**Background**
We run model construction sites where visitors drive scale machines in sand and damp soil. Our own workshop does the repairs, and we pay for them. We need a radio-controlled hydraulic demolition excavator on tracks, at 1:14, delivered with its digging front. It is a premium product, and we expect about 100 a year to be built.

**Goals**
- Dig with at least 100 N at the bucket's teeth when the stick hangs upright.
- Carry 1 kg of damp soil at full reach, and reach at least 750 mm from the turning axis at ground level.
- Turn without end, also with a full bucket at full reach on ground tilted 10°.
- Climb a 20° ramp.
- Widen its stance by at least 60 mm for digging, from the transmitter.
- Tilt its cab nose-up by at least 25°, from the transmitter.
- Run for half an hour on one 11.1 V pack.
- Let our workshop change seals, rollers, pins and hoses with hand tools.

**Constraints**
- At its narrowest it must pass a 340 mm opening, steps included.
- Two people lift it: 45 kg at most.
- It must take our attachments. These hang on two 6 mm pins, 42 mm apart, with 28.8 mm between their lugs. Powered ones need two double-acting oil circuits and a return. Changing one must leave no loose pins.
- The digging front must come off for a long demolition arm, which will need two more double-acting circuits.
- Loss of the radio signal must stop all motion.

**Design reasoning**

**What the site asks of the machine**

1. *Weights.* The mass budget is 38.5 kg. My piece-by-piece estimate runs higher: undercarriage 17.8 kg, upper body 16.4, boom 3.8, stick 1.1, bucket and coupler 1.3. I size for 41.5 kg with the load, or 407 N.

2. *Load cases.*
   - At full reach the front and soil load the boom's foot with (2.3 kg × 0.77 m + 1.1 × 0.62 + 3.8 × 0.27) × 9.81 = 34 N m.
   - The ramp needs 407 × sin 20° = 139 N, and about 61 N more for rolling at 15 %.

**Oil power: 3 MPa from two pumps**

3. *Cylinder bore.* With the stick upright and the teeth 170 mm above the ground, its cylinder has a lever of 56 mm and the teeth are 312 mm from the pin.
   - Bore 14 gives 462 N × 56 / 312 = 83 N, which fails.
   - Bore 16 gives 108 N, before seal friction.
   - Bore 18 gives 763 N, and 137 N at the teeth. But the lever shrinks as the boom rises. With the teeth at about 375 mm, the highest at which the stick still hangs upright, it is 30.6 mm and leaves 763 × 30.6 / 312 = 75 N.
   - The stick therefore has bore 22: 1,140 N, and 112 N at the teeth up there. Boom and bucket have bore 18. All three share a 10 mm rod with its seal and wiper; only the stick's bore seals are its own.

4. *Cylinder build.* Barrels are turned brass and rods polished stainless steel. A 1.5 mm wall carries at most 3 × 11 / 1.5 = 22 MPa. Four M1.6 screws hold each gland, at no more than 1,140 / 4 = 285 N each, half the 571 N at which A2-70 yields, and let the workshop reach the seals.

5. *Two pumps.* Boom at 25 mm/s takes 0.76 l/min and stick at 35 mm/s takes 0.80. One 0.8 l/min pump would make them wait for each other. The boom therefore has a different pump from slew, stick and bucket, and each pump drives one track. The stick slows while slew or bucket runs with it.

6. *Thirteen valves.* There are eight motions, two tool circuits, two for the long arm and one spare. A micro servo turns each hardened 8 mm spool. The blocks are milled brass.

**Turning without end**

7. *Swivel.* Hoses straight through the centre would wind up, so a swivel with seven channels feeds the undercarriage: four for travel, two for track width and one drain. All electrics stay above it, so no wire crosses.

8. *Slew drive.* A hydraulic gearmotor turns a 17-tooth pinion round a fixed 55-tooth gear: 5 × 55 / 17 = 16 N m. The tilted ground asks 35 × sin 10° = 6 N m. A crossed-roller bearing, 70 × 100 × 13, takes the tilting moment in one row.

**A stance that widens**

9. *Lapped beams.* Each track frame slides on two 24 mm stainless beams. Beams that met end to end in the middle would keep only 43 mm in the frame when 35 mm out. I halve their inner ends into tongues that pass each other, which keeps 84 mm. With the whole machine on one track, a tongue sees 204 N × 65.5 mm / 1,133 mm³ = 12 MPa.

10. *Width cylinders.* Bore 16 pulls 518 N, more than the 204 N that rests on one track. Their eyes float on shoulder screws, so the beams alone carry weight.

11. *Tracks.* The sprocket has 14 teeth at 15.5 mm pitch, so 5 N m gives 5 / 0.0348 = 144 N a side. The 126 shoes make 12,600 a year, enough for investment casting in stainless steel; milling each from solid would waste most of the metal. A spring holds the idler forward with 360 N, more than twice the chain's greatest pull. One spring pin opens each chain.

**A front that comes apart**

12. *Boom cylinders.* One cylinder could lift the load, but the slew motor fills the middle ahead of the boom's foot. Two stand beside the boom. They give 1,527 N × 35 mm = 53 N m when fully raised, where the load needs under 20, and about 130 N m near full reach.

13. *Booms.* They are welded boxes of laser-cut mild steel. At the stick cylinder's lug the digging boom is about 65 mm deep with two 3 mm webs. The full 130 N m puts about 31 MPa into the webs alone. The stick cylinder's lugs are 1.5 mm thick: its 25 mm barrel fits between them, and the oil tubes pass close outside.

14. *Exchange joint.* Two 8 mm pins, 73 mm apart, hold the digging front. Fourteen self-sealing couplings sit beside them. Five are capped until the long arm is fitted.

15. *Attachment coupler.* A hook that rises 20° takes the rear pin, and a sprung bolt snaps under the front one. A spanner turns a key by 16° to release it.

**How the pieces are made at 100 a year**

- Plates, house panels and cab: laser-cut and bent, then welded or soldered. No press tools.
- Track frames, centre frame, roller guards and counterweight: cast brass, which adds weight low down and at the tail; fits are machined.
- Rollers, pins, hubs and cylinder parts: turned.
- Cylinder ears and motor mounts: cast steel, bored after casting.
- Engine hood: printed PA12. Cab interior and small trim: printed resin.
- Bought: hydraulic motors, pumps, bearings, seals, servos, radio, fittings and battery.

**Hoses and wires**

- Copper tubes run along the booms, and 3 mm hoses cross each pivot in loops.
- The 0.17-litre tank floods both pumps through 8 mm hose. All rods together displace only about 38 cm³.
- The battery and most of the electronics sit on one shelf, with the battery under the lift-off hood.

**Order of assembly**

1. Build and test the cylinders.
2. Fit rollers, idler, spring and drive to each track frame; slide the beams into the centre frame; fit the width cylinders.
3. Screw on the top plate with the slewing ring and swivel spindle, which closes the beam tunnels. Lay and pin the chains.
4. Screw on the deck with counterweight, valves and tank. Add swivel sleeve, pumps, shelf, electronics and roof.
5. Pin on base boom, digging boom, stick, coupler and bucket.
6. Fit cab, doors and hood. Lay hoses and wires as each area is open, then fill and bleed.

For service, the side doors lift off their pins. Bottom rollers come out once the chain is opened and one guard is unscrewed.

**Check against the brief**

- Digging force 100 N: met with the teeth at 170 mm and lower, not yet shown at the top. Before friction it is 205 N with the teeth at 170 mm, more lower down, and 112 N at about 375 mm. There 100 N asks 100 × 312 / 30.6 = 1,020 N of the cylinder, which leaves 120 N for friction. If a test shows more, the cylinder needs a longer lever or a wider bore.
- Reach 750 mm: met, 15 + √(845² − 194²) = 837 mm.
- 1 kg at full reach: met, 34 N m against about 130.
- Turning on 10°: met, 16 N m against 6. With the tracks out, undercarriage and upper body hold 34.2 kg × 0.152 m = 5.2 kg m about the chain's outer rail. The front tips with 2.5, and the tilt adds less than 1.
- 20° ramp: met on soil, 287 N against 200. A smooth ramp must give the steel shoes a grip of tan 20° = 0.36, or they need pads.
- Wider stance: met, 2 × 35 = 70 mm against 60.
- Cab tilt: met, 33° against 25°.
- Half an hour: to be tested. The pack holds 72 Wh, or 144 W for that time. Both pumps at full pressure deliver 80 W, so the drive must reach about 56 % efficiency in the worst case, before servos, lamps and the pack's reserve. If it can't, a larger pack must go in.
- Workshop repairs: met for seals, rollers, pins and hoses, which are screwed, pinned or pressed in. The rod seals lie behind the pistons, which are screwed on and bedded in sealant. The cab cylinder's also lies behind a glued sleeve, so a glue that yields to hand tools must be chosen and tried there. The bucket's teeth are soldered on, so a worn one takes a torch.
- 340 mm opening: met, 301 mm over the steps.
- 45 kg: met, 38.5 kg by budget and 40.4 by the higher estimate.
- Attachments and long arm: met. The coupler takes 6 mm pins 42 mm apart and, 28.4 mm wide, fits the 28.8 mm gap; its bolt and key stay in it. Five lines serve the tools, and five more the long arm.
- Loss of signal: missed. The receiver is set to stop the pumps and centre the valves, which is to be tested, but shut valves alone hold the load, so it may creep down, and so may the whole machine on a ramp. Before release, load-holding valves at the ports of the boom, stick, bucket and cab cylinders and spring-applied brakes on the travel and slew motors, released by the motors' own lines, must be in and tested. The spools of these axes must then vent their lines to the tank when centred, or trapped pressure could keep valves and brakes open; the model that follows has none of this.
- Sand and damp: not shown. Rods and hubs are sealed, rollers and house are not. Before release the electronics need sealed cases, and the rollers a wear test in wet sand.
- Cost: not costed.

Still open:
- With the stick drawn in, a fully curled bucket can touch the boom. Only the driver prevents it. A sleeve on the bucket cylinder's rod must end the curl sooner, unless the buyer agrees to do without; he hasn't been asked yet.
- The travel motors' covers clear the ground by only 21 mm; whether that suits the sites is also a question for him.

design.py (build123d, millimetres) builds the pieces and their assembly, and ends with product, the parts list, where each made piece names the folder of its shop programs. Its other words: bodies: what moves as one, the first standing still; joins: how the copies of a body hold; joints: a tree, each at 0 in the pose drawn; stops: copies that meet at the end of a range; loops: pins that close a linkage; couples: gears, screws, belts and cables; followers: pushed along until they touch; rolls: how it runs on the floor; springs: their two ends; cables: drawn only; order: each copy with the way it comes from, and how far; show: about six seconds of the product at work; along: threaded on before the wire is fixed; digs: goes into the ground; yearly: how many are made in a year; spec: the ratings, loads, sizes and flows of such a product; drives: what moves each axis; tools: tool points with their payload; tolerances: datums, sizes and fits that matter, by piece. Part 1 of 6:

FILE: design.py
"""Radio-controlled hydraulic demolition excavator, 1:14, with its digging front.

The slew axis is z, the counterweight lies toward +x and the cab toward -y. Side outlines are (x, z) pairs;
a third number rounds that corner. Holes of 1.6, 2, 2.5, 3, 4, 5, 6 and 8 that take a screw or fitting are threads.
Every screw and stud goes in with medium thread lock, and every oil fitting and plug with thread sealant.
"""
import math
from collections import defaultdict
from contextlib import contextmanager
from types import SimpleNamespace

from build123d import *


X, Y, Z = Vector(1, 0, 0), Vector(0, 1, 0), Vector(0, 0, 1)
CUT = Mode.SUBTRACT
BOTH = (-1, 1)
PITCH = {1.6: 0.35, 2: 0.4, 2.5: 0.45, 3: 0.5, 4: 0.7, 5: 0.8, 6: 1, 8: 1.25}  # ISO 261
CLEAR = {1.6: 1.8, 2: 2.4, 2.5: 2.9, 3: 3.4, 4: 4.5, 5: 5.5}  # ISO 273
CAP_HEAD = {1.6: (3, 1.5), 2: (3.8, 1.5), 2.5: (4.5, 2), 3: (5.5, 2.5), 4: (7, 3), 5: (8.5, 4)}  # ISO 4762: head, key
SUNK_HEAD = 2.24  # ISO 10642: head over thread diameter
TIGHT, PIN_TIGHT = 0.03, 0.02  # a bush is so much over its H7 seat; a reamed hole is so much under the pin that is pressed into it
RUN, SLIP = 0.05, 0.03  # a shaft is so much under the bore that it turns in, and under one that it is pushed into by hand
LEAD = 0.3  # lead-in chamfer
SCRIBE = 0.3  # a seam that the laser engraves is so wide and so deep


# ---------------------------------------------------------------- features

def polar(radius, degrees, centre=(0, 0)):
    return centre[0] + radius * math.cos(math.radians(degrees)), centre[1] + radius * math.sin(math.radians(degrees))


def ring_of(diameter, count, start=0, centre=(0, 0)):
    return [polar(diameter / 2, start + k * 360 / count, centre) for k in range(count)]


def row(count, pitch, middle=0):
    return [middle + (k - (count - 1) / 2) * pitch for k in range(count)]


def bearing_of(a, b):
    return math.degrees(math.atan2(b[1] - a[1], b[0] - a[0]))


def about(origin, points):
    """Points of the product's side outline, seen from a piece's own origin."""
    return [(p[0] - origin[0], p[1] - origin[1], *p[2:]) for p in points]


def corners(points, radii, closed):
    """Lines and tangent arcs through points."""
    ends = []
    for k, (p, r) in enumerate(zip(points, radii)):
        if not r or not closed and k in (0, len(points) - 1):
            ends.append((p, None, p))
            continue
        a, b = (points[k - 1] - p).normalized(), (points[(k + 1) % len(points)] - p).normalized()
        half = math.radians(a.get_angle(b)) / 2
        ends.append((p + a * (r / math.tan(half)), p + (a + b).normalized() * (r / math.sin(half) - r), p + b * (r / math.tan(half))))
    edges = []
    for k, (start, middle, end) in enumerate(ends):
        if middle:
            edges.append(Edge.make_three_point_arc(start, middle, end))
        if (closed or k < len(ends) - 1) and (ends[(k + 1) % len(ends)][0] - end).length > 1e-4:
            edges.append(Edge.make_line(end, ends[(k + 1) % len(ends)][0]))
    return Wire(edges)


def outline(points):
    """A face in XY through (x, y) or (x, y, corner radius)."""
    if sum(a[0] * b[1] - b[0] * a[1] for a, b in zip(points, [*points[1:], points[0]])) < 0:
        points = points[::-1]
    return Face(corners([Vector(*p[:2]) for p in points], [p[2] if len(p) > 2 else 0 for p in points], True))


def oblong(x0, x1, y0, y1, r=0):
    return [(x0, y0, r), (x1, y0, r), (x1, y1, r), (x0, y1, r)]


def beside(path, distance):
    """The path moved to its left."""
    normals = [Vector(a[1] - b[1], b[0] - a[0]).normalized() for a, b in zip(path, path[1:])]
    shifts = [(m + n) * (distance / (1 + m.dot(n))) for m, n in zip([normals[0], *normals], [*normals, normals[-1]])]
    return [(p[0] + s.X, p[1] + s.Y) for p, s in zip(path, shifts)]


def folded(path, thick, radius):
    """The section of a bent sheet that lies left of the path; a third number at a corner is its own inside radius."""
    other, near, far = beside(path, thick), [], []
    for k, p in enumerate(path):
        r = (p[2] if len(p) > 2 else radius) if 0 < k < len(path) - 1 else 0
        left = r and (bearing_of(p, path[k + 1]) - bearing_of(path[k - 1], p)) % 360 < 180
        near.append((*p[:2], r + thick if left else r))
        far.append((*other[k], r + thick if r and not left else r))
    return near + far[::-1]


def prism(points, axis, start, end, mode=Mode.ADD):
    """An outline extruded along an axis: (y, z) along X, (x, z) along Y, (x, y) along Z."""
    plane = Plane.YZ.offset(start) if axis == X else Plane.XZ.offset(-start) if axis == Y else Plane.XY.offset(start)
    with BuildSketch(plane) as section:
        add(outline(points))
    extrude(section.sketch, amount=end - start, dir=axis, mode=mode)


def block(x0, x1, y0, y1, z0, z1, mode=Mode.ADD):
    with Locations(((x0 + x1) / 2, (y0 + y1) / 2, (z0 + z1) / 2)):
        Box(abs(x1 - x0), abs(y1 - y0), abs(z1 - z0), mode=mode)


def posts(points, along, d, length, mode=Mode.ADD):
    with Locations(*[Plane(Vector(p), z_dir=along) for p in points]):
        Cylinder(d / 2, length, align=(Align.CENTER, Align.CENTER, Align.MIN), mode=mode)


def drill(points, along, d, depth):
    posts(points, along, d, depth, CUT)


def tap(points, along, d, depth):
    """A blind thread, and the core hole that runs on below it."""
    drill(points, along, d, depth)
    drill(points, along, d - PITCH[d], depth + 2 * PITCH[d])


def countersink(points, along, d, depth):
    with Locations(*[Plane(Vector(p), z_dir=-along) for p in points]):
        CounterSinkHole(CLEAR[d] / 2, (SUNK_HEAD * d + 0.1) / 2, depth, 90)


def spin(profile, mode=Mode.ADD):
    """(radius, z) revolved about Z."""
    with BuildSketch(Plane.XZ) as section:
        add(outline(profile))
    revolve(section.sketch, Axis.Z, mode=mode)


def sleeve(bore, d, z0, z1, mode=Mode.ADD):
    spin(oblong(bore / 2, d / 2, z0, z1), mode)


def level(points, z):
    return [(*p[:2], z) for p in points]


def across(points, y):
    return [(p[0], y, p[1]) for p in points]


def plate(points, thick, holes=(), windows=()):
    """A flat piece on z = 0; holes are (x, y, diameter)."""
    with BuildPart() as piece:
        with BuildSketch():
            add(outline(points))
            if windows:
                add([outline(window) for window in windows], mode=CUT)
            for d in {hole[2] for hole in holes}:
                with Locations(*[hole[:2] for hole in holes if hole[2] == d]):
                    Circle(d / 2, mode=CUT)
        extrude(amount=thick)
    return piece.part


def sized(points, d):
    return [(*p[:2], d) for p in points]


def bent_rod(path, d, radius, bore=0):
    """Wire or tube along a path of (x, y, z); a fourth number is that bend's own radius."""
    with BuildPart() as piece:
        line = corners([Vector(p[:3]) for p in path], [p[3] if len(p) > 3 else radius for p in path], False)
        with BuildSketch(Plane(Vector(path[0]), z_dir=Vector(path[1][:3]) - Vector(path[0]))):
            Circle(d / 2)
            if bore:
                Circle(bore / 2, mode=CUT)
        sweep(path=line)
    return piece.part


def make_sleeve(bore, d, length):
    with BuildPart() as piece:
        sleeve(bore, d, 0, length)
    return piece.part


def make_boss(bore, d, length):
    with BuildPart() as piece:
        sleeve(bore, d, 0, length)
        chamfer(piece.edges().filter_by(GeomType.CIRCLE), LEAD)
    return piece.part


def make_gear(teeth, module, width, backlash=0.08):
    """A spur gear with 20 degree involute teeth, the first on +X."""
    pitch = teeth * module / 2
    base, root, tip = pitch * math.cos(math.radians(20)), pitch - 1.25 * module, pitch + module
    involute = lambda r: math.degrees(math.tan(a := math.acos(min(base / r, 1))) - a)
    half = lambda r: math.degrees((math.pi * module - backlash) / 4 / pitch) + involute(pitch) - involute(r)
    low = max(base, root)
    with BuildPart() as gear:
        with BuildSketch():
            with BuildLine():
                for middle in (k * 360 / teeth for k in range(teeth)):
                    for s in BOTH:
                        ThreePointArc(*[polar(r, middle + s * half(r)) for r in (low, (low + tip) / 2, tip)])
                        if low > root:
                            Line(polar(root, middle + s * half(low)), polar(low, middle + s * half(low)))
                    ThreePointArc(*[polar(tip, middle + s * half(tip)) for s in (-1, 0, 1)])
                    Line(polar(root, middle + half(low)), polar(root, middle + 360 / teeth - half(low)))
            make_face()
        extrude(amount=width)
    return gear.part


# ---------------------------------------------------------------- standard parts

def key_socket(across_flats, top, depth):
    with BuildSketch(Plane.XY.offset(top)) as socket:
        RegularPolygon(across_flats / 2, 6, major_radius=False)
    extrude(socket.sketch, amount=-depth, mode=CUT)


def make_cap_screw(d, length):
    head, key = CAP_HEAD[d]
    with BuildPart() as screw:
        spin([(0, -length), (d / 2, -length), (d / 2, 0), (head / 2, 0), (head / 2, d), (0, d)])
        key_socket(key, d, d * 0.55)
    return screw.part


def make_sunk_screw(d, length):
    head = SUNK_HEAD * d
    with BuildPart() as screw:
        spin([(0, -length), (d / 2, -length), (d / 2, (d - head) / 2), (head / 2, 0), (0, 0)])
        key_socket(d * 0.65, 0, d * 0.4)
    return screw.part


def make_dowel(d, length):
    with BuildPart() as pin:
        posts([(0, 0, 0)], Z, d, length)
        chamfer(pin.edges().filter_by(GeomType.CIRCLE), d / 10)
    return pin.part


def make_nut(d, across_flats, height):
    with BuildPart() as nut:
        with BuildSketch():
            RegularPolygon(across_flats / 2, 6, major_radius=False)
            Circle(d / 2, mode=CUT)
        extrude(amount=height)
    return nut.part


def make_o_ring(bore, cord):
    with BuildPart() as seal:
        Torus((bore + cord) / 2, cord / 2)
    return seal.part


NIPPLE = {3: (3, 5, 7), 4: (4, 5, 7), 5: (3.5, 6.5, 9), 6: (4, 8, 10), 8: (4, 11, 11)}  # thread: its length, the hexagon, the height
FITTING_BORE = {3: 1.5, 4: 2, 5: 2.5, 6: 3, 8: 5.5}


def hexagon(across_flats, z0, z1):
    with BuildSketch(Plane.XY.offset(z0)) as section:
        RegularPolygon(across_flats / 2, 6, major_radius=False)
    extrude(section.sketch, amount=z1 - z0)


def make_nipple(d, height=0, nose=0):
    """Hose nipple with its knurled sleeve nut; a check valve is taller, and a coupling has a thin nose."""
    thread, flats, height = *NIPPLE[d][:2], height or NIPPLE[d][2]
    r = nose / 2 or flats / 2 - 0.3
    with BuildPart() as nipple:
        hexagon(flats, 0, 2)
        spin([(0, -thread), (d / 2, -thread), (d / 2, 2), (r, 2), (r, height), (0, height)])
        drill([(0, 0, -thread)], Z, FITTING_BORE[d], thread + height)
    return nipple.part


BANJO, SEAL_RING, BANJO_HEAD = {3: (5.5, 4, 8), 5: (8, 5.5, 10), 8: (12, 9, 13)}, 0.5, 1.5  # thread: the ring, its height, the outlet's reach


def banjo_outlet(d):
    return BANJO[d][2], 0, SEAL_RING + BANJO[d][1] / 2


def make_banjo(d):
    """A swivelling elbow between two sealing rings, on a hollow screw; its outlet looks along X."""
    (ring, high, reach), middle = BANJO[d], banjo_outlet(d)[2]
    with BuildPart() as banjo:
        posts([(0, 0, -NIPPLE[d][0])], Z, d, NIPPLE[d][0])
        posts([(0, 0, 0)], Z, ring - 0.4, 2 * middle)
        posts([(0, 0, SEAL_RING)], Z, ring, high)
        hexagon(ring - 1, 2 * middle, 2 * middle + BANJO_HEAD)
        posts([(0, 0, middle)], X, high - 0.4, reach)
        drill([(0, 0, -NIPPLE[d][0])], Z, FITTING_BORE[d], NIPPLE[d][0] + high)
        drill([(0, 0, middle)], X, FITTING_BORE[d] - 0.2, reach)
    return banjo.part


COUPLING_NOSE, SOCKET_D, SOCKET_TOP = 3.4, 6, 13  # a quick coupling: the nose of its screwed half, and the half on the hose


def make_coupling_socket(capped=False):
    """Snaps over the nose, and lets go when its sleeve is drawn back; a dust cap takes the place of one that is not in use."""
    r, nose = SOCKET_D / 2, NIPPLE[3][2]
    with BuildPart() as socket:
        if capped:
            spin([(0, 2), (r - 0.5, 2), (r - 0.5, nose + 1, 1), (0, nose + 1)])
        else:
            spin([(0, 2), (r, 2), (r, 3.5), (r - 0.3, 4), (r - 0.3, 6), (r, 6.5), (r, 8), (r - 0.8, 8), (r - 0.8, SOCKET_TOP), (0, SOCKET_TOP)])
            drill([(0, 0, 0)], Z, FITTING_BORE[3], SOCKET_TOP)
        drill([(0, 0, 0)], Z, COUPLING_NOSE, nose)
    return socket.part


SHOULDER = {4: (3, 7, 2.2, 1.5, 7, 3), 5: (4, 8, 3, 2, 9, 4)}  # shoulder: thread, its length, the neck and its length, the head and its height
SHOULDER_LENGTH = 10


def make_shoulder_screw(d):
    """The shoulder seats on z = 0."""
    m, thread, neck, neck_length, head, high = SHOULDER[d]
    with BuildPart() as screw:
        spin([(0, -thread), (m / 2, -thread), (m / 2, -neck_length), (neck / 2, -neck_length), (neck / 2, 0), (d / 2, 0), (d / 2, SHOULDER_LENGTH),
              (head / 2, SHOULDER_LENGTH), (head / 2, SHOULDER_LENGTH + high), (0, SHOULDER_LENGTH + high)])
        key_socket(d / 2, SHOULDER_LENGTH + high, high / 2)
    return screw.part


def make_spring_pin(d, length):
    with BuildPart() as pin:
        sleeve(d - 1, d, 0, length)
        block(-0.15, 0.15, 0, d, 0, length, CUT)
    return pin.part


def make_e_clip(groove, outside, thick):
    with BuildPart() as clip:
        sleeve(groove, outside, 0, thick)
        prism([(0, -0.42 * groove), (groove / 2, -0.42 * groove), (outside / 2, -0.55 * groove), (outside / 2, 0.55 * groove), (groove / 2, 0.42 * groove), (0, 0.42 * groove)], Z, 0, thick, CUT)
    return clip.part


def make_bush(bore, length):
    return make_sleeve(bore, bore + 2 + TIGHT, length)


def make_set_screw(d, length):
    with BuildPart() as screw:
        posts([(0, 0, 0)], -Z, d, length)
        key_socket(d / 2, 0, length / 2)
    return screw.part


def make_strip(path, thick, width, radius=0):
    """A sheet bent along a side outline, from z = 0 across its width."""
    return plate(folded(path, thick, radius or 1.5 * thick), width)


# ---------------------------------------------------------------- placing

places, bodies, joins, joints, stops, benches = defaultdict(list), defaultdict(list), [], [], [], [[]]


def on(point, up=Z, along=None):
    """The place that puts a piece's origin on the point and its Z along up."""
    return Location(Plane(Vector(point), x_dir=along, z_dir=up))


def side(point, y, degrees=0):
    """The place of a piece drawn in side outline: its origin on (x, z), its thickness from y toward -y."""
    c, s = polar(1, degrees)
    return on((point[0], y, point[1]), -Y, (c, 0, s))


def pair(point, inner, thick, degrees=0):
    """Two such places, one on each side, with the inner faces so far from the middle."""
    return [side(point, -inner, degrees), side(point, inner + thick, degrees)]


def point_of(place, *point):
    return (place * Pos(*point)).position


def way_of(place, way):
    return (place * Pos(way)).position - place.position


def lay(piece, body, spots):
    """Places copies of a piece on a body, and gives their names."""
    names = []
    for spot in spots if isinstance(spots, list) else [spots]:
        places[piece].append(spot)
        names.append(f"{piece}-{len(places[piece])}")
    bodies[body] += names
    return names


def step(names, way=None, travel=80, **how):
    benches[-1].append({"put": names, **({"from": [round(v, 5) + 0.0 for v in way], "travel": travel} if way else {}), **how})


def join(names, others, how):
    joins.extend([name, other, how] for name in names for other in others)


def fit(piece, body, spots, way=None, travel=80, **fixings):
    """One step of assembly: the copies come from way, and are joined as in weld=[copies]."""
    names = lay(piece, body, spots)
    step(names, way, travel)
    for how, others in fixings.items():
        join(names, others, how)
    return names


def fit_each(piece, body, spots, ways, travel=80, **fixings):
    return [fit(piece, body, spot, way, travel, **fixings)[0] for spot, way in zip(spots, ways)]


def screw_in(piece, body, points, up, place=Location(), along=None):
    """Screws or fittings whose heads bear at the points and look up."""
    return fit(piece, body, [place * on(p, up, along) for p in points], way_of(place, up), 20)


@contextmanager
def built_aside(name, way=None, travel=120, **how):
    benches.append([])
    yield
    steps = benches.pop()
    benches[-1].append({"group": name, "steps": steps})
    step(["@" + name], way, travel, **how)


def joint(name, kind, base, at, axis, span=None, **more):
    """A joint that moves the body of the same name."""
    joints.append({"name": name, "type": kind, "on": base, "moves": name, "at": [round(v, 4) for v in at], "axis": [round(v, 6) + 0.0 for v in axis], **({"range": span} if span else {}), **more})


def copies(piece, shape):
    return [shape.moved(spot) for spot in places[piece]]


# ---------------------------------------------------------------- oil cylinders (along Z from the pin of the cap)

class Ram:
    """The sizes of one family of cylinders."""

    def __init__(self, name, bore, rod, pin, eye, cap, gland, piston, neck, cord, screw, ends=None):
        self.name, self.ends, self.bore, self.rod, self.pin, self.eye, self.screw = name, ends or (name, name), bore, rod, pin, eye, screw
        self.cap, self.gland, self.piston, self.neck, self.cord = cap, gland, piston, neck, cord
        self.tube, self.collar, self.bolts = bore + 3, bore + 7, bore + 4
        self.groove, self.deep = round(cord * 1.35, 1), cord * 0.82
        self.eye_d, self.port, self.spigot = rod + 4, cap - 4, (rod + 1) / 2
        self.cap_seat, self.gland_seat = self.tube / 2 - PORT_FLAT, self.collar / 2 - PORT_FLAT

    def barrel_end(self, stroke):
        return self.cap + CAP_SPIGOT + stroke + self.piston + GLAND_SPIGOT

    def shortest(self, stroke):
        return self.barrel_end(stroke) + self.gland + self.neck + 1

    def rod_length(self, stroke):
        return stroke + GLAND_SPIGOT + self.gland + 1

    def push(self):
        return PRESSURE * math.pi * self.bore ** 2 / 4

    def pull(self):
        return self.push() - PRESSURE * math.pi * self.rod ** 2 / 4


PRESSURE = 3  # MPa at the relief valves
CAP_SPIGOT, GLAND_SPIGOT, ROD_SPIGOT, COLLAR_LENGTH, GLAND_SCREWS = 3, 4, 5, 14, 4
PORT_FLAT, DISH, GLAND_PORT, ROD_SEAL, WIPER = 0.5, 0.5, 3, 5.3, (3, 2)  # the wiper: so much wider than the rod, so long
SEAL_RAMP = (0.5, 1.6)  # 17 degrees, ISO 3601-2: leads the rod through its wiper and seal
LARGE_BODY = dict(bore=18, rod=10, pin=6, eye=10, gland=9, piston=5, cord=1.5, screw=4)
LARGE = Ram("Large", cap=19, neck=18, **LARGE_BODY)
COMPACT = Ram("Large", cap=8, neck=9, ends=("Compact", "Compact"), **LARGE_BODY)  # short ends leave the bucket its long stroke
LONG = Ram("Stick", cap=COMPACT.cap, neck=LARGE.neck, ends=("Stick", "Large"), **{**LARGE_BODY, "bore": 22})  # still digs with 100 N when the boom is high and its lever short
SMALL_BODY = dict(rod=6, cap=14, gland=9, piston=6, neck=12, cord=1, screw=3)
SMALL = Ram("Small", bore=12, pin=4.1, eye=7, **SMALL_BODY)
WIDE = Ram("Width", bore=16, pin=5.1, eye=8, **SMALL_BODY)  # draws the tracks in under the machine's weight
ARM_STROKE, STICK_STROKE, BUCKET_STROKE, SHORT_STROKE = 117, 127, 89, 35
ARM_BANDS, BUCKET_BANDS, BAND_WIDTH = (22, 60), (22, 56, 84), 3
PIPE_SPAN, PIPE_SADDLES, PIPE_OUT = (30, 122), (40, 108), LONG.tube / 2 + 3.3


def eye_flats(ram, z0, z1):
    """Mills a turned end down to an eye, and bores it."""
    r = ram.eye_d / 2
    for s in BOTH:
        block(-ram.collar, ram.collar, s * ram.eye / 2, s * ram.collar, z0, z1, CUT)
    drill([(0, -r, 0)], Y, ram.pin, 2 * r)


def make_cap(ram):
    """The port, on a flat for its fitting's seal, leads to a shallow dish, so that the oil gets behind a piston that has bottomed."""
    r, shoulder, top, duct = ram.eye_d / 2, ram.port - 4, ram.cap + CAP_SPIGOT, ram.bore / 2 - 3.5
    with BuildPart() as cap:
        spin([(0, -r), (r / 2, -r), (r, -r / 2), (r, shoulder), (ram.tube / 2 - 1, shoulder), (ram.tube / 2, shoulder + 1), (ram.tube / 2, ram.cap),
              (ram.bore / 2 - RUN, ram.cap), (ram.bore / 2 - RUN, top - LEAD), (ram.bore / 2 - RUN - LEAD, top), (0, top)])
        eye_flats(ram, -r, max(shoulder, r))
        drill([(0, 0, top)], -Z, ram.bore - 3, DISH)
        block(ram.cap_seat, ram.tube, -r, r, shoulder, ram.cap, CUT)
        drill([(ram.cap_seat, 0, ram.port)], -X, 3, 6)
        drill([(duct, 0, top)], -Z, 2, top - ram.port)
    return cap.part


def make_barrel(ram, stroke, bands=()):
    end, r = ram.barrel_end(stroke), ram.tube / 2
    with BuildPart() as barrel:
        spin([(ram.bore / 2, ram.cap), (r, ram.cap), (r, end - COLLAR_LENGTH), (ram.collar / 2, end - COLLAR_LENGTH), (ram.collar / 2, end),
              (ram.bore / 2 + LEAD, end), (ram.bore / 2, end - LEAD)])
        for z in bands:
            sleeve(ram.tube, ram.tube + 1.2, z, z + BAND_WIDTH)
        tap(level(ring_of(ram.bolts, GLAND_SCREWS, 45), end), -Z, 1.6, 4.5)
    return barrel.part


def make_gland(ram):
    """From the barrel's end: a spigot with its seal, the rod's guide, the rod seal and the wiper's seat. A duct beside the guide leads to the port."""
    r, spigot, wiper = ram.rod / 2 + RUN, ram.bore / 2 - RUN, ram.gland - WIPER[1]
    duct = round((ram.rod / 2 + ram.bore / 2 - ram.deep) / 2, 1)
    with BuildPart() as gland:
        spin([(r, -GLAND_SPIGOT), (spigot - LEAD, -GLAND_SPIGOT), (spigot, LEAD - GLAND_SPIGOT), (spigot, 0), (ram.collar / 2, 0), (ram.collar / 2, ram.gland - 0.5),
              (ram.collar / 2 - 0.5, ram.gland), (r, ram.gland)])
        drill([(0, 0, -GLAND_SPIGOT)], Z, ram.bore - 2.5, DISH)
        drill([(0, 0, wiper)], Z, ram.rod + WIPER[0], WIPER[1])
        sleeve(ram.bore - 2 * ram.deep, ram.bore, (-GLAND_SPIGOT - ram.groove) / 2, (ram.groove - GLAND_SPIGOT) / 2, CUT)
        sleeve(ram.rod, ram.rod + 2 * ram.deep, ROD_SEAL - ram.groove / 2, ROD_SEAL + ram.groove / 2, CUT)
        drill(level(ring_of(ram.bolts, GLAND_SCREWS, 45), ram.gland), -Z, CLEAR[1.6], ram.gland)
        block(ram.gland_seat, ram.collar, -ram.rod, ram.rod, 0, ram.gland, CUT)
        tap([(ram.gland_seat, 0, GLAND_PORT)], -X, 3, ram.gland_seat - duct - 1.5)
        drill([(duct, 0, -GLAND_SPIGOT)], Z, 1.5 if ram.bore > 12 else 1.2, GLAND_SPIGOT + GLAND_PORT + 0.5)
    return gland.part


def make_wiper_ring(rod):
    """Its lip, on the outer face, is drawn into the rod."""
    with BuildPart() as ring:
        spin([(rod / 2 + 0.4, 0), ((rod + WIPER[0]) / 2, 0), ((rod + WIPER[0]) / 2, WIPER[1]), (rod / 2 - 0.15, WIPER[1])])
    return ring.part


def make_piston(ram):
    """Its screw lies flush, and is bedded in sealant with it."""
    r, hole, head = ram.bore / 2 - RUN, CLEAR[ram.screw] / 2, SUNK_HEAD * ram.screw / 2 + 0.05
    with BuildPart() as piston:
        spin([(head, 0), (r - LEAD, 0), (r, LEAD), (r, ram.piston - LEAD), (r - LEAD, ram.piston), (hole, ram.piston), (hole, head - hole)])
        sleeve(ram.bore - 2 * ram.deep, ram.bore, (ram.piston - ram.groove) / 2, (ram.piston + ram.groove) / 2, CUT)
    return piston.part


def make_rod(ram, stroke):
    """From the piston's face; the spigot is silver-soldered into the eye."""
    length, r, spigot = ram.rod_length(stroke), ram.rod / 2, ram.spigot / 2 - RUN
    with BuildPart() as rod:
        spin([(0, 0), (r - SEAL_RAMP[0], 0), (r, SEAL_RAMP[1]), (r, length), (spigot, length), (spigot, length + ROD_SPIGOT - LEAD), (spigot - LEAD, length + ROD_SPIGOT), (0, length + ROD_SPIGOT)])
        tap([(0, 0, 0)], Z, ram.screw, 8)
    return rod.part


def make_rod_eye(ram):
    r, foot = ram.eye_d / 2, -ram.neck
    with BuildPart() as eye:
        spin([(0, foot), (r - 1, foot), (r, foot + 1), (r, r / 2), (r / 2, r), (0, r)])
        eye_flats(ram, foot, r)
        drill([(0, 0, foot)], Z, ram.spigot, ROD_SPIGOT + 0.5)
    return eye.part


def build_ram(ram, kind, stroke, place, length, fixed, moving, gland_turn=0, cap_outlet=-Z, lost=0, saddles=(), shield=None, pipe=None):
    """Puts a cylinder together, length between its pins, and gives the copies that others meet, and its two hose ends.

    Saddles, pipe and shield are soldered on before a seal goes in; a shield slides on a rail across the saddles.
    """
    size, axis, end = ram.name, way_of(place, Z), ram.barrel_end(stroke)
    face, rod_size = length - ram.neck - ram.rod_length(stroke), "Large" if ram.rod == LARGE.rod else "Small"
    at = lambda z: place * Pos(0, 0, z)
    cap = fit(f"{ram.ends[0]} cap", fixed, place)
    barrel = fit(f"{kind} barrel", fixed, place, axis, solder=cap)
    saddles = fit("Pipe saddle" if pipe else "Rail saddle", fixed, saddles, way_of(saddles[0], -X), 20, solder=barrel) if saddles else []
    if saddles and shield:
        fit("Guide rail", fixed, place * on((-RAIL_OUT, 0, 0), -X, -Y), way_of(place, -X), 20, solder=saddles)
    if pipe:
        with built_aside("barrel line with couplings", way_of(place, X), 20):
            line = fit("Barrel line", fixed, pipe * Pos(0, 0, PIPE_SPAN[0]))
            fit_each("Line coupling", fixed, [pipe * Pos(0, 0, z - COUPLING[1] / 2) for z in PIPE_SPAN], (-axis, axis), 10, solder=line)
        join(line, saddles, "solder")
    with built_aside(f"{moving} with its gland", axis, length):
        rod = fit("Short rod" if stroke == SHORT_STROKE else f"{kind} rod", moving, at(face))
        eye = fit(f"{ram.ends[1]} rod eye", moving, at(length), axis, solder=rod)
        if shield:
            foot = fit("Shield foot", moving, at(length - ram.neck + 1), way_of(place, -X), 20, solder=eye)
            fit(shield, moving, at(length - ram.neck), way_of(place, -X), 20, solder=foot)
        with built_aside(f"gland for the {moving}", -axis, length):
            gland = fit(f"{size} gland", fixed, at(end) * Rot(Z=gland_turn))
            fit(f"{size} bore seal", fixed, at(end - GLAND_SPIGOT / 2), -axis, 10)
            fit(f"{rod_size} rod seal", fixed, at(end + ROD_SEAL), axis, 10)
            fit(f"{rod_size} rod wiper", fixed, at(end + ram.gland - WIPER[1]), axis, 10, press=gland)
        sleeves = fit("Tilt stop", moving, at(face), -axis, 20, glue=rod) if lost else []
        piston = fit(f"{size} piston", moving, at(face - ram.piston), -axis, 20, glue=rod)
        fit(f"{size} bore seal", moving, at(face - ram.piston / 2), -axis, 10)
        screw_in(f"Sunk screw M{ram.screw}x12", moving, [(0, 0, face - ram.piston)], -Z, place)
    screw_in("Screw M1.6x12", fixed, level(ring_of(ram.bolts, GLAND_SCREWS, 45), end + ram.gland), Z, place)
    ports, ends = [place * on((ram.cap_seat, 0, ram.port), X, cap_outlet), place * Rot(Z=gland_turn) * on((ram.gland_seat, 0, end + GLAND_PORT), X, -Z)], []
    for port, elbow in zip(ports, (ram in (COMPACT, LONG), rod_size == "Large")):
        fit("Banjo M3" if elbow else "Nipple M3", fixed, port, way_of(port, Z), 10)
        ends.append((fixed, point_of(port, *banjo_outlet(3)), way_of(port, X)) if elbow else (fixed, point_of(port, 0, 0, NIPPLE[3][2]), way_of(port, Z)))
    return SimpleNamespace(ram=ram, stroke=stroke, lost=lost, place=place, length=length, barrel=barrel, rod=rod, saddles=saddles, hoses=ends,
                           shut=piston + cap, out=(sleeves or piston) + gland)


# ---------------------------------------------------------------- crawler chains

TRACK_Y = 108.5  # middle of each track, drawn in
SHOES, SHOE_WIDTH, CHAIN_PITCH, SHOE_GAP = 63, 57, 15.5, 0.6
PIN_HEIGHT, RAIL, SOLE, SOLE_THICK = 8, 3.3, 4, 1.5  # from the chain's pins: floor, rail, and the shoe's plate
LINK_IN, LINK_MID, LINK_OUT, LINK_PLAY, LINK_END = 3.9, 6, 8.1, 0.15, 4
CHAIN_PIN, CHAIN_PIN_LENGTH, CHAIN_BUSH, MASTER, MASTER_LENGTH = 2.5, 18, 4.6, 18, 16  # which pin closes the chain
GROUSER, SHOE_NOTCH, LINK_BEND = 1.3, 3.5, (-6, 100)  # a link bends back and inward until its shoe meets the next
TEETH, SPROCKET_X, SPROCKET_THICK, SPROCKET_TIP, TOOTH_FLANK = 14, 190, 6, 37.3, 28
PITCH_RADIUS = CHAIN_PITCH / 2 / math.sin(math.pi / TEETH)
AXLE_Z = PIN_HEIGHT + PITCH_RADIUS
WHEEL_RADIUS = PITCH_RADIUS * math.cos(math.pi / TEETH) - RAIL - 0.05
ROLLER_X, ROLLER_Z, ROLLER_AXLE, BOTTOM_AXLE, ROLLER_WIDTH = row(11, 28.7), 21, 3, 4, 21.6
ROLLER_RADIUS = ROLLER_Z - PIN_HEIGHT - RAIL - 0.02
CARRIER_X, CARRIER_Z, CARRIER_RADIUS = row(3, 117), 76, 7


def chain_pins(idler_x, turn=0):
    """The pins of one chain, a pitch apart: round the sprocket, which has turned so far, over the carrier rollers and round the idler."""
    over = CARRIER_RADIUS + RAIL + 0.5
    wheels = [((SPROCKET_X, AXLE_Z), PITCH_RADIUS), ((CARRIER_X[2], CARRIER_Z), over), ((CARRIER_X[0], CARRIER_Z), over), ((idler_x, AXLE_Z), PITCH_RADIUS)]
    leave = [bearing_of(a, b) - math.degrees(math.acos((r - s) / math.dist(a, b))) for (a, r), (b, s) in zip(wheels, wheels[1:] + wheels[:1])]
    path = []
    for (centre, r), start, end in zip(wheels + wheels[:1], [turn - 90] + leave, leave + leave[:1]):
        path += [polar(r, start + (end - start) % 360 * k / 200, centre) for k in range(201)]
    pins = [path[0]]
    for a, b in zip(path, path[1:]):
        while math.dist(pins[-1], b) >= CHAIN_PITCH and len(pins) <= SHOES:
            ux, uz = polar(1, bearing_of(a, b))
            dx, dz = pins[-1][0] - a[0], pins[-1][1] - a[1]
            run = dx * ux + dz * uz + math.sqrt(CHAIN_PITCH ** 2 - (dx * uz - dz * ux) ** 2)
            pins.append((a[0] + run * ux, a[1] + run * uz))
    return pins


def tensioned(turn=0):
    """Where the spring sets the idler: the last link then meets the first."""
    near, far = -SPROCKET_X + 6, -SPROCKET_X - 6
    for _ in range(24):
        middle = (near + far) / 2
        near, far = (middle, far) if bearing_of((SPROCKET_X, AXLE_Z), chain_pins(middle, turn)[-1]) > turn - 90 else (near, middle)
    return far


def chain_bends(turn=0):
    """How far the chain bends inward at each pin."""
    pins = chain_pins(tensioned(turn), turn)[:SHOES]
    return [(bearing_of(b, c) - bearing_of(a, b) + 180) % 360 - 180 for a, b, c in zip(pins[-1:] + pins, pins, pins[1:] + pins[:1])]


IDLER_X = tensioned()
CHAIN, CHAIN_BENDS = chain_pins(IDLER_X)[:SHOES], chain_bends()


def make_track_shoe():
    """Shoe and link in one: X runs from its forked end's pin to its bush, Z toward the rollers."""
    first, last, half = SHOE_GAP / 2, CHAIN_PITCH - SHOE_GAP / 2, SHOE_WIDTH / 2
    notch, under = CHAIN_PITCH - SHOE_NOTCH, -SOLE - SOLE_THICK
    with BuildPart() as shoe:
        block(first, last, -half, half, under, -SOLE)
        for x in (first, notch - GROUSER):
            block(x, x + GROUSER, -half, half, -PIN_HEIGHT, under)
        block(first, SHOE_NOTCH, -LINK_MID - LINK_PLAY, LINK_MID + LINK_PLAY, -PIN_HEIGHT, -SOLE, CUT)
        block(notch, last, -LINK_OUT - 0.2, LINK_OUT + 0.2, under, -SOLE, CUT)
        for s in BOTH:
            fork, nose = sorted((s * (LINK_MID + LINK_PLAY), s * LINK_OUT)), sorted((s * LINK_IN, s * (LINK_MID - LINK_PLAY)))
            block(LINK_END, CHAIN_PITCH - LINK_END, s * LINK_IN, s * LINK_OUT, -SOLE, RAIL)
            prism([(-RAIL, RAIL, RAIL), (-RAIL, -RAIL, RAIL), (first, -RAIL), (first, -SOLE), (LINK_END, -SOLE), (LINK_END, RAIL)], Y, *fork)
            prism([(CHAIN_PITCH + RAIL, RAIL, RAIL), (CHAIN_PITCH + RAIL, -RAIL, RAIL), (notch, -RAIL), (notch, -SOLE), (CHAIN_PITCH - LINK_END, -SOLE), (CHAIN_PITCH - LINK_END, RAIL)], Y, *nose)
        posts([(CHAIN_PITCH, -LINK_IN, 0)], Y, CHAIN_BUSH, 2 * LINK_IN)
        middle = (SHOE_NOTCH + notch - GROUSER) / 2
        posts([(x, y, under) for x in row(2, 4, middle) for y in row(2, 2 * LINK_MID)], -Z, 1.5, 0.6)
        drill([(middle, 0, under)], Z, 3.5, SOLE_THICK)
        drill([(x, -LINK_OUT, 0) for x in row(2, 3.2, CHAIN_PITCH / 2)], Y, 2.2, 2 * LINK_OUT)
        drill([(0, -LINK_OUT, 0)], Y, CHAIN_PIN - PIN_TIGHT, 2 * LINK_OUT)
        drill([(CHAIN_PITCH, -LINK_OUT, 0)], Y, CHAIN_PIN + 0.1, 2 * LINK_OUT)
    return shoe.part


def make_roller(radius, bore):
    half, flange = ROLLER_WIDTH / 2, radius + 1.7
    with BuildPart() as roller:
        sleeve(bore, 2 * flange, -half, half)
        chamfer(roller.edges().filter_by(GeomType.CIRCLE).sort_by(SortBy.RADIUS)[-2:], 0.5)
        sleeve(2 * radius, 2 * flange, -LINK_OUT - 0.3, LINK_OUT + 0.3, CUT)
    return roller.part


def make_bottom_axle():
    """Its +Z end is pressed into one guard up to the shoulder, so it cannot spin. The other guard slips on, and a roller comes out when that is unscrewed."""
    r, half = BOTTOM_AXLE / 2 - RUN, GUARD_IN - 0.1
    end = lambda d: [(r, half), (d / 2, half), (d / 2, half + 4 - LEAD), (d / 2 - LEAD, half + 4), (0, half + 4)]
    with BuildPart() as axle:
        spin([(x, -z) for x, z in end(ROLLER_AXLE - 2 * RUN)[::-1]] + end(ROLLER_AXLE + TIGHT))
    return axle.part


# ---------------------------------------------------------------- track frames (x and z as in the product, y from the track's middle)

FRAME_FRONT, FRAME_REAR, FRAME_LOW, FRAME_TOP, FRAME_HALF, FRAME_WALL, FRAME_BEVEL = -208, 147, 29, 58, 20, 5, 4
BEAM_X, BEAM_Z, BEAM, BEAM_PLAY, SOCKET, SOCKET_HALF, GUSSET = row(2, 136), 60, 24, 0.3, 31, 21, 17
BEAM_SCREW_Y, COVER_SCREWS, COVER_THICK = row(2, 26), row(2, 19), 1.5
GUARD_IN, GUARD_WEB, GUARD_RIB, GUARD_FLANGE, GUARD_LOW, GUARD_END = 11, 13.5, 15.4, 3, 11, 160
GUARD_SCREW_X, GUARD_SCREW_Y = row(4, 86.1), 17.6
IDLER_AXLE, IDLER_HALF, IDLER_TRAVEL, SLOT_PLAY = 6, 9, 5, 0.25
IDLER_HUB, IDLER_RIM, IDLER_DISH = 16, 4.5, 4  # the web lies so far below the rim
YOKE_GAP, YOKE_BACK, YOKE_HIGH, SPRING_WALL_X, SPRING_WALL, TENSION_ROD = 35, 42, 18, -107, 5, 65
SPRING_FITTED, SPRING_D, SPRING_WIRE, SPRING_COILS, SPRING_PRELOAD = SPRING_WALL_X - IDLER_X - YOKE_BACK, 17, 3, 8, 9.5
SPRING_GUIDE = 30  # the spring holds 360 N as fitted, more than twice the chain's pull, so the idler stands when the track runs backward
IDLER_COVER = [(FRAME_FRONT, 33, 1), (-150, 33, 1), (-148, 42, 8), (-138, 49, 1), (FRAME_FRONT, 49, 1)]
IDLER_COVER_SCREWS = [(-203, 41), (-156, 41)]
FRAME_SCREWS, FRAME_HOLES = [(x, 41) for x in row(2, 15, -23)], [(x + 13, z, 1.5) for x in BEAM_X for z in row(2, 3.5, 38.5)] + [(-114, 50.5, 3)]
IDLER_SKIRT, SKIRT_RIBS = [(FRAME_FRONT + 2, FRAME_LOW), (FRAME_FRONT + 9, 17, 2), (-163, 17, 2), (-163, FRAME_LOW)], row(4, 9, -180)
WIDTH_X, WIDTH_Z, WIDTH_PIN_Y = -26, 60, 16.5
WIDTH_SEAT = WIDTH_Z - SHOULDER_LENGTH / 2  # their eyes float on shoulder screws, so the beams alone carry the weight
FOOT_SCREWS = [(y, AXLE_Z + z) for y in row(2, 26) for z in row(2, 12)]
STEP_X, STEP_Z = {-1: (-106, 32), 1: (-106, 104)}, (40, 72)
STEP_LENGTH, STEP_OUT, STEP_HIGH, STEP_SHEET = 36, 22, 6, 0.8


def track_channel():
    """The room inside a track frame, open below."""
    inner = FRAME_HALF - FRAME_WALL
    with BuildPart() as room:
        block(FRAME_FRONT, FRAME_REAR - 6, -inner, inner, FRAME_LOW, FRAME_TOP - FRAME_WALL)
        block(FRAME_FRONT, IDLER_X + WHEEL_RADIUS + IDLER_TRAVEL + 2, -IDLER_HALF - 1, IDLER_HALF + 1, FRAME_LOW, FRAME_TOP)
        block(FRAME_REAR - 6, FRAME_REAR, -GUARD_IN, GUARD_IN, FRAME_LOW, AXLE_Z - 9)
        for x in CARRIER_X:
            block(x - 9.5, x + 9.5, -GUARD_IN, GUARD_IN, FRAME_LOW, CARRIER_Z + 5)
        for x in BEAM_X:
            block(x - SOCKET / 2, x + SOCKET / 2, -inner, inner, BEAM_Z - SOCKET / 2, FRAME_TOP, CUT)
        block(SPRING_WALL_X, SPRING_WALL_X + SPRING_WALL, -inner, inner, AXLE_Z - YOKE_HIGH / 2, FRAME_TOP, CUT)
        for s in BOTH:
            block(WIDTH_X - 6, WIDTH_X + 6, s * inner, s * (WIDTH_PIN_Y - 6.5), WIDTH_SEAT - 13, FRAME_TOP, CUT)
    return room.part


def make_track_frame():
    with BuildPart() as frame:
        half = [(FRAME_HALF, FRAME_LOW), (FRAME_HALF, FRAME_TOP - FRAME_BEVEL), (FRAME_HALF - FRAME_BEVEL, FRAME_TOP)]
        prism(half + [(-y, z) for y, z in half[::-1]], X, FRAME_FRONT, FRAME_REAR)
        prism([(FRAME_FRONT, FRAME_TOP - 7), (FRAME_FRONT + 7, FRAME_TOP), (FRAME_FRONT, FRAME_TOP)], Y, -FRAME_HALF, FRAME_HALF, CUT)
        block(FRAME_REAR - 3, FRAME_REAR, -FRAME_HALF - 2, FRAME_HALF + 2, FRAME_LOW, FRAME_TOP + 2)
        low, top = BEAM_Z - SOCKET / 2, BEAM_Z + SOCKET / 2
        for x, reach in zip(BEAM_X, (GUSSET, GUSSET + 6)):
            prism(oblong(x - SOCKET / 2, x + SOCKET / 2, low, top, 2), Y, -SOCKET_HALF, SOCKET_HALF)
            edge = x + SOCKET / 2
            prism([(edge - 1, FRAME_TOP - FRAME_BEVEL), (edge + reach, FRAME_TOP - FRAME_BEVEL), (edge + reach, FRAME_TOP), (edge - 1, top - 1)], Y, 1 - FRAME_HALF, FRAME_HALF - 1)
        for x in CARRIER_X:
            prism([(x - 9, FRAME_TOP), (x + 9, FRAME_TOP), (x + 7, CARRIER_Z - 4), (x + 4, CARRIER_Z - 4), (x + 4, CARRIER_Z + 4, 3), (x - 4, CARRIER_Z + 4, 3), (x - 4, CARRIER_Z - 4), (x - 7, CARRIER_Z - 4)], Y, -GUARD_RIB, GUARD_RIB)
            prism(oblong(x - 3.5, x + 3.5, FRAME_TOP + 2, CARRIER_Z - 7, 1), Y, -GUARD_RIB, GUARD_RIB, CUT)
        for s in BOTH:
            block(WIDTH_X - 6, WIDTH_X + 6, s * (WIDTH_PIN_Y - 5.5), s * FRAME_HALF, WIDTH_SEAT, FRAME_TOP, CUT)
            inner = FRAME_HALF - FRAME_WALL
            prism(IDLER_SKIRT, Y, *sorted((s * inner, s * (inner + 2))))
            for x in SKIRT_RIBS:
                prism([(s * inner, 18), (s * (inner + 2), 18), (s * FRAME_HALF, FRAME_LOW - 2), (s * FRAME_HALF, FRAME_LOW), (s * inner, FRAME_LOW)], X, x - 1, x + 1)
        add(track_channel(), mode=CUT)
        for x in BEAM_X:
            hole = BEAM / 2 + BEAM_PLAY
            block(x - hole, x + hole, -SOCKET_HALF, SOCKET_HALF, BEAM_Z - hole, BEAM_Z + BEAM / 2, CUT)
        slot = IDLER_AXLE / 2 + SLOT_PLAY
        prism(oblong(IDLER_X - slot - 2, IDLER_X + IDLER_TRAVEL + IDLER_AXLE / 2, AXLE_Z - slot, AXLE_Z + slot, slot), Y, -FRAME_HALF, FRAME_HALF, CUT)
        drill([(x, y, top) for x in BEAM_X for y in BEAM_SCREW_Y], -Z, CLEAR[3], (SOCKET - BEAM) / 2)
        drill([(x, -GUARD_RIB, CARRIER_Z) for x in CARRIER_X], Y, ROLLER_AXLE - PIN_TIGHT, 2 * GUARD_RIB)
        drill([(SPRING_WALL_X, 0, AXLE_Z)], X, 4.2, SPRING_WALL)
        drill([(FRAME_REAR, y, z) for y, z in FOOT_SCREWS], -X, 3, 6)
        drill(across(IDLER_COVER_SCREWS, -FRAME_HALF), Y, 1.6, 2 * FRAME_HALF)
        for s in BOTH:
            tap(across(FRAME_SCREWS, s * FRAME_HALF), -Y * s, 1.6, 3.6)
            for x, z, d in FRAME_HOLES:
                drill([(x, s * FRAME_HALF, z)], -Y * s, d, 2)
        tap([(WIDTH_X, s * WIDTH_PIN_Y, WIDTH_SEAT) for s in BOTH], -Z, 4, 9.5)
        tap([(x, s * GUARD_SCREW_Y, FRAME_LOW) for x in GUARD_SCREW_X for s in BOTH], Z, 2, 6)
    return frame.part


def make_roller_guard():
    """Carries the bottom rollers' axles; ribs run zigzag between their bosses, with a bolt head cast on at each peak."""
    under, gap = FRAME_LOW - GUARD_FLANGE, (ROLLER_X[1] - ROLLER_X[0]) / 2
    with BuildPart() as guard:
        block(-FRAME_REAR, FRAME_REAR, GUARD_IN, FRAME_HALF + 2, under, FRAME_LOW)
        prism([(-GUARD_END, GUARD_LOW), (GUARD_END, GUARD_LOW), (GUARD_END, GUARD_LOW + 3), (FRAME_REAR + 2, under), (-FRAME_REAR - 2, under), (-GUARD_END, GUARD_LOW + 3)], Y, GUARD_IN, GUARD_WEB)
        zigzag = [p for x in ROLLER_X for p in ((x - gap, under), (x - 5, GUARD_LOW + 2), (x + 5, GUARD_LOW + 2))][1:]
        prism(beside(zigzag, 0.8) + beside(zigzag, -0.8)[::-1], Y, GUARD_WEB, GUARD_RIB - 0.2)
        for x in ROLLER_X:
            prism([(x - 4, under), (x - 4, ROLLER_Z - 4, 4), (x + 4, ROLLER_Z - 4, 4), (x + 4, under)], Y, GUARD_WEB, GUARD_RIB)
        posts([(x - gap, GUARD_WEB, under - 2.5) for x in ROLLER_X[1:]], Y, 3, GUARD_RIB + 0.2 - GUARD_WEB)
        drill([(x, GUARD_RIB, ROLLER_Z) for x in ROLLER_X], -Y, ROLLER_AXLE, GUARD_RIB)
        drill([(x, GUARD_SCREW_Y, FRAME_LOW) for x in GUARD_SCREW_X], -Z, CLEAR[2], GUARD_FLANGE)
    return guard.part


def make_idler(dish=IDLER_DISH):
    with BuildPart() as idler:
        sleeve(IDLER_AXLE + 2, 2 * WHEEL_RADIUS, -LINK_OUT, LINK_OUT)
        chamfer(idler.edges().filter_by(GeomType.CIRCLE).sort_by(SortBy.RADIUS)[-2:], 0.5)
        sleeve(IDLER_AXLE + 2, 2 * WHEEL_RADIUS + 3, 0.4 - LINK_IN, LINK_IN - 0.4)
        sleeve(IDLER_AXLE + 2, IDLER_HUB, -IDLER_HALF, IDLER_HALF)
        for s in BOTH if dish else ():
            sleeve(IDLER_HUB, 2 * (WHEEL_RADIUS - IDLER_RIM), *sorted((s * (LINK_OUT - dish), s * LINK_OUT)), CUT)
    return idler.part


def make_yoke():
    """The idler's fork, about its axle."""
    half, inner = FRAME_HALF - FRAME_WALL - 0.3, IDLER_HALF + 0.1
    with BuildPart() as yoke:
        prism([(-6, -half), (YOKE_BACK, -half, 3), (YOKE_BACK, half, 3), (-6, half), (-6, inner), (YOKE_GAP, inner, 3.5), (YOKE_GAP, -inner, 3.5), (-6, -inner)], Z, -YOKE_HIGH / 2, YOKE_HIGH / 2)
        drill([(0, -half, 0)], Y, IDLER_AXLE, 2 * half)
        drill([(YOKE_BACK, 0, 0)], -X, 4, YOKE_BACK - YOKE_GAP)
    return yoke.part


def make_tension_rod():
    with BuildPart() as rod:
        posts([(0, 0, 0)], -Z, 4, TENSION_ROD)
    return rod.part


def make_idler_cover():
    return plate(IDLER_COVER, 1, sized(IDLER_COVER_SCREWS, CLEAR[1.6]))


BEAM_LAP, TONGUE_PLAY = 42, 0.2  # drawn in, each beam reaches so far past the middle
BEAM_LENGTH, BEAM_SHOULDER = (TRACK_Y + SOCKET_HALF + s * BEAM_LAP - 0.5 for s in (1, -1))


def make_beam():
    """From its outer end along -Y. The inner half is a tongue that slides past the other side's, so 84 mm stay in the tunnel at full width."""
    with BuildPart() as beam:
        block(-BEAM / 2, BEAM / 2, -BEAM_LENGTH, 0, -BEAM / 2, BEAM / 2)
        block(-BEAM / 2, TONGUE_PLAY, -BEAM_LENGTH, -BEAM_SHOULDER, -BEAM / 2, BEAM / 2, CUT)
        for s in BOTH:
            tap([(0, y - SOCKET_HALF, s * BEAM / 2) for y in BEAM_SCREW_Y], -Z * s, 3, 6)
        tap([(x, 0, z) for x in COVER_SCREWS for z in COVER_SCREWS], -Y, 2, 5.5)
    return beam.part


def make_beam_cover():
    half = SOCKET / 2 - 1
    return plate(oblong(-half, half, -half, half, 2.5), COVER_THICK, [(x, y, CLEAR[2]) for x in COVER_SCREWS for y in COVER_SCREWS], [oblong(-3, 3, -0.8, 0.8, 0.8)])


def make_step():
    """A grating with its long edges folded down; the tread is z = 0."""
    with BuildPart() as tread:
        prism(folded([(STEP_OUT, -STEP_HIGH), (STEP_OUT, 0), (0, 0), (0, -STEP_HIGH)], STEP_SHEET, STEP_SHEET), X, -STEP_LENGTH / 2, STEP_LENGTH / 2)
        with Locations(*[(x, STEP_OUT / 2) for x in row(2, 18.2)]), GridLocations(5.2, 5, 3, 3):
            Box(4, 3.6, 3 * STEP_SHEET, mode=CUT)
    return tread.part


def make_step_post():
    """From the frame's side up into the upper step, whose middle bar and both folded edges are soldered to it; in (y, z)."""
    top, edge, low, inner = STEP_Z[1] - STEP_SHEET, STEP_Z[1] - STEP_HIGH, STEP_Z[0] + 2, STEP_SHEET + 0.05
    return plate([(0, low), (3, low), (4, edge - 6, 3), (STEP_OUT, edge - 3), (STEP_OUT, edge), (STEP_OUT - inner, edge), (STEP_OUT - inner, top, 1), (inner, top, 1), (inner, edge), (0, edge)], 3)


# ---------------------------------------------------------------- final drives (along Z, outward from the track's middle)

MOUNT_IN, MOUNT_OUT, MOUNT_FOOT, MOUNT_GUSSET, MOUNT_HALF, MOUNT_RADIUS, PILOT = -22, -17, 5, 11, 10.5, 21.5, 14
MOTOR_D, MOTOR_LENGTH, MOTOR_BOLTS, SHAFT, KEY = 36, 26, 31, 8, 2
SPINDLE_FLANGE, WHEEL_BEARINGS, BEARING_6804, SEAL_Z = -13, (-7, 5), (20, 32, 7), -12
HUB_D, HUB_END, HUB_FLANGE, HUB_BOLTS, SPROCKET_BOLTS, DRIVE_COVER = 48, 16, 58, 41, 53, 5
DRIVE_BOSS, SPINDLE_BORE, BEARING_TIGHT = (14.5, 6), 15, 0.02  # N7 seats for the turning outer rings
MOTOR_COVER_DEPTH, MOTOR_COVER_WALL = 28.5, 1.5
MOTOR_COVER_SCREWS = [(-31, y) for y in row(2, 34)]
MOTOR_PORTS = row(3, 6)
CLIP_Z = WHEEL_BEARINGS[1] + BEARING_6804[2]

def keyway(z0, z1):
    block(0, SHAFT / 2 + 1, -KEY / 2, KEY / 2, z0, z1, CUT)


def make_motor_mount():
    foot = FRAME_REAR - SPROCKET_X
    with BuildPart() as mount:
        prism([(foot, -MOUNT_RADIUS), (MOUNT_RADIUS, -MOUNT_RADIUS, MOUNT_RADIUS), (MOUNT_RADIUS, MOUNT_RADIUS, MOUNT_RADIUS), (foot, MOUNT_RADIUS)], Z, MOUNT_IN, MOUNT_OUT)
        prism([(foot, MOUNT_OUT), (foot + MOUNT_GUSSET, MOUNT_OUT), (foot + MOUNT_GUSSET, -8.5), (foot + MOUNT_FOOT, -4), (foot + MOUNT_FOOT, FRAME_HALF - 2), (foot, FRAME_HALF - 2)], Y, -MOUNT_HALF, MOUNT_HALF)
        drill([(0, 0, MOUNT_IN)], Z, PILOT, MOUNT_OUT - MOUNT_IN)
        drill(level(ring_of(MOTOR_BOLTS, 4, 45), MOUNT_IN), Z, CLEAR[3], MOUNT_OUT - MOUNT_IN)
        drill(level(MOTOR_COVER_SCREWS, MOUNT_IN), Z, CLEAR[2], MOUNT_OUT - MOUNT_IN)
        countersink([(foot + MOUNT_FOOT, z - AXLE_Z, y) for y, z in FOOT_SCREWS if y > 0], -X, 3, MOUNT_FOOT)
        drill([(foot + MOUNT_GUSSET, z - AXLE_Z, y) for y, z in FOOT_SCREWS if y < 0], -X, CLEAR[3], MOUNT_GUSSET)
    return mount.part


def make_motor_cover():
    """A cup over the travel motor, open toward the front for its hoses; its rim is z = 0."""
    front, r, inner = FRAME_REAR - SPROCKET_X, MOUNT_RADIUS, MOUNT_RADIUS - MOTOR_COVER_WALL
    with BuildPart() as cover:
        prism([(front, -r), (r, -r, r), (r, r, r), (front, r)], Z, -MOTOR_COVER_DEPTH, 0)
        fillet(cover.edges().group_by(Axis.Z)[0].group_by(Axis.X)[1:][0] + cover.edges().group_by(Axis.Z)[0].filter_by(GeomType.CIRCLE), 1.4)
        prism([(front, -inner), (inner, -inner, inner), (inner, inner, inner), (front, inner)], Z, MOTOR_COVER_WALL - MOTOR_COVER_DEPTH, 0, CUT)
        for x, y in MOTOR_COVER_SCREWS:
            block(x - 2.5, x + 2.5, y - math.copysign(2.5, y), math.copysign(inner, y), MOTOR_COVER_WALL - MOTOR_COVER_DEPTH, 0)
        tap(level(MOTOR_COVER_SCREWS, 0), -Z, 2, 6)
    return cover.part


def make_oil_motor():
    """Gerotor motor with its planetary reducer: the face is z = 0, and three nipples look toward -X."""
    with BuildPart() as motor:
        posts([(0, 0, 0)], -Z, MOTOR_D, 14)
        posts([(0, 0, 0)], -Z, MOTOR_D - 4, MOTOR_LENGTH)
        posts([(0, 0, 0)], Z, PILOT - RUN, 2)
        posts([(0, y, 6 - MOTOR_LENGTH) for y in MOTOR_PORTS], -X, 4.4, MOTOR_D / 2 + 4)
        drill([(0, 0, 2)], -Z, SHAFT + RUN, 14)
        drill([(0, 0, -6)], -Z, 20, 6)
        drill(level(ring_of(MOTOR_BOLTS, 4, 45), 0), -Z, 3, 7)
    return motor.part


def make_motor_shaft(length, key):
    with BuildPart() as shaft:
        spin([(0, -11.95), (9.5, -11.95), (9.5, -6.05), (SHAFT / 2, -6.05), (SHAFT / 2, length - LEAD), (SHAFT / 2 - LEAD, length), (0, length)])
        block(0, SHAFT / 2 + 0.8, RUN - KEY / 2, KEY / 2 - RUN, length - key, length - LEAD)
    return shaft.part


def make_spindle():
    """Its spigot shares the mount's bore with the motor's pilot, so that hub and shaft run in line."""
    seat, pilot, low, bore, boss = BEARING_6804[0] / 2, (PILOT - SLIP) / 2, MOUNT_OUT - 2.5, 5.25, HUB_END - DRIVE_BOSS[1] - 1
    with BuildPart() as spindle:
        spin([(bore, low), (pilot - LEAD, low), (pilot, low + LEAD), (pilot, MOUNT_OUT), (20.5, MOUNT_OUT), (20.5, SPINDLE_FLANGE), (12, SPINDLE_FLANGE), (12, WHEEL_BEARINGS[0]), (seat, WHEEL_BEARINGS[0]),
              (seat, HUB_END - 1 - LEAD), (seat - LEAD, HUB_END - 1), (SPINDLE_BORE / 2, HUB_END - 1), (SPINDLE_BORE / 2, boss), (bore, boss)])
        sleeve(22, 24, SPINDLE_FLANGE, SPINDLE_FLANGE + 1.4, CUT)
        sleeve(19, 2 * seat, CLIP_Z, CLIP_Z + 1.3, CUT)  # DIN 471
        countersink(level(ring_of(MOTOR_BOLTS, 4, 45), SPINDLE_FLANGE), -Z, 3, SPINDLE_FLANGE - MOUNT_OUT)
    return spindle.part


def make_hub():
    with BuildPart() as hub:
        sleeve(28, HUB_D - RUN, SEAL_Z, HUB_END)
        chamfer(hub.edges().filter_by(GeomType.CIRCLE).sort_by(SortBy.RADIUS)[-2:], 0.5)
        sleeve(28, HUB_FLANGE, -SPROCKET_THICK / 2 - 4, -SPROCKET_THICK / 2)
        drill([(0, 0, SEAL_Z)], Z, BEARING_6804[1] - BEARING_TIGHT, WHEEL_BEARINGS[0] + BEARING_6804[2] - SEAL_Z)
        drill([(0, 0, HUB_END)], -Z, BEARING_6804[1] - BEARING_TIGHT, HUB_END - WHEEL_BEARINGS[1])
        drill(level(ring_of(SPROCKET_BOLTS, 7), -SPROCKET_THICK / 2), -Z, 2, 4)
        tap(level(ring_of(HUB_BOLTS, 12), HUB_END), -Z, 2, 5)
    return hub.part
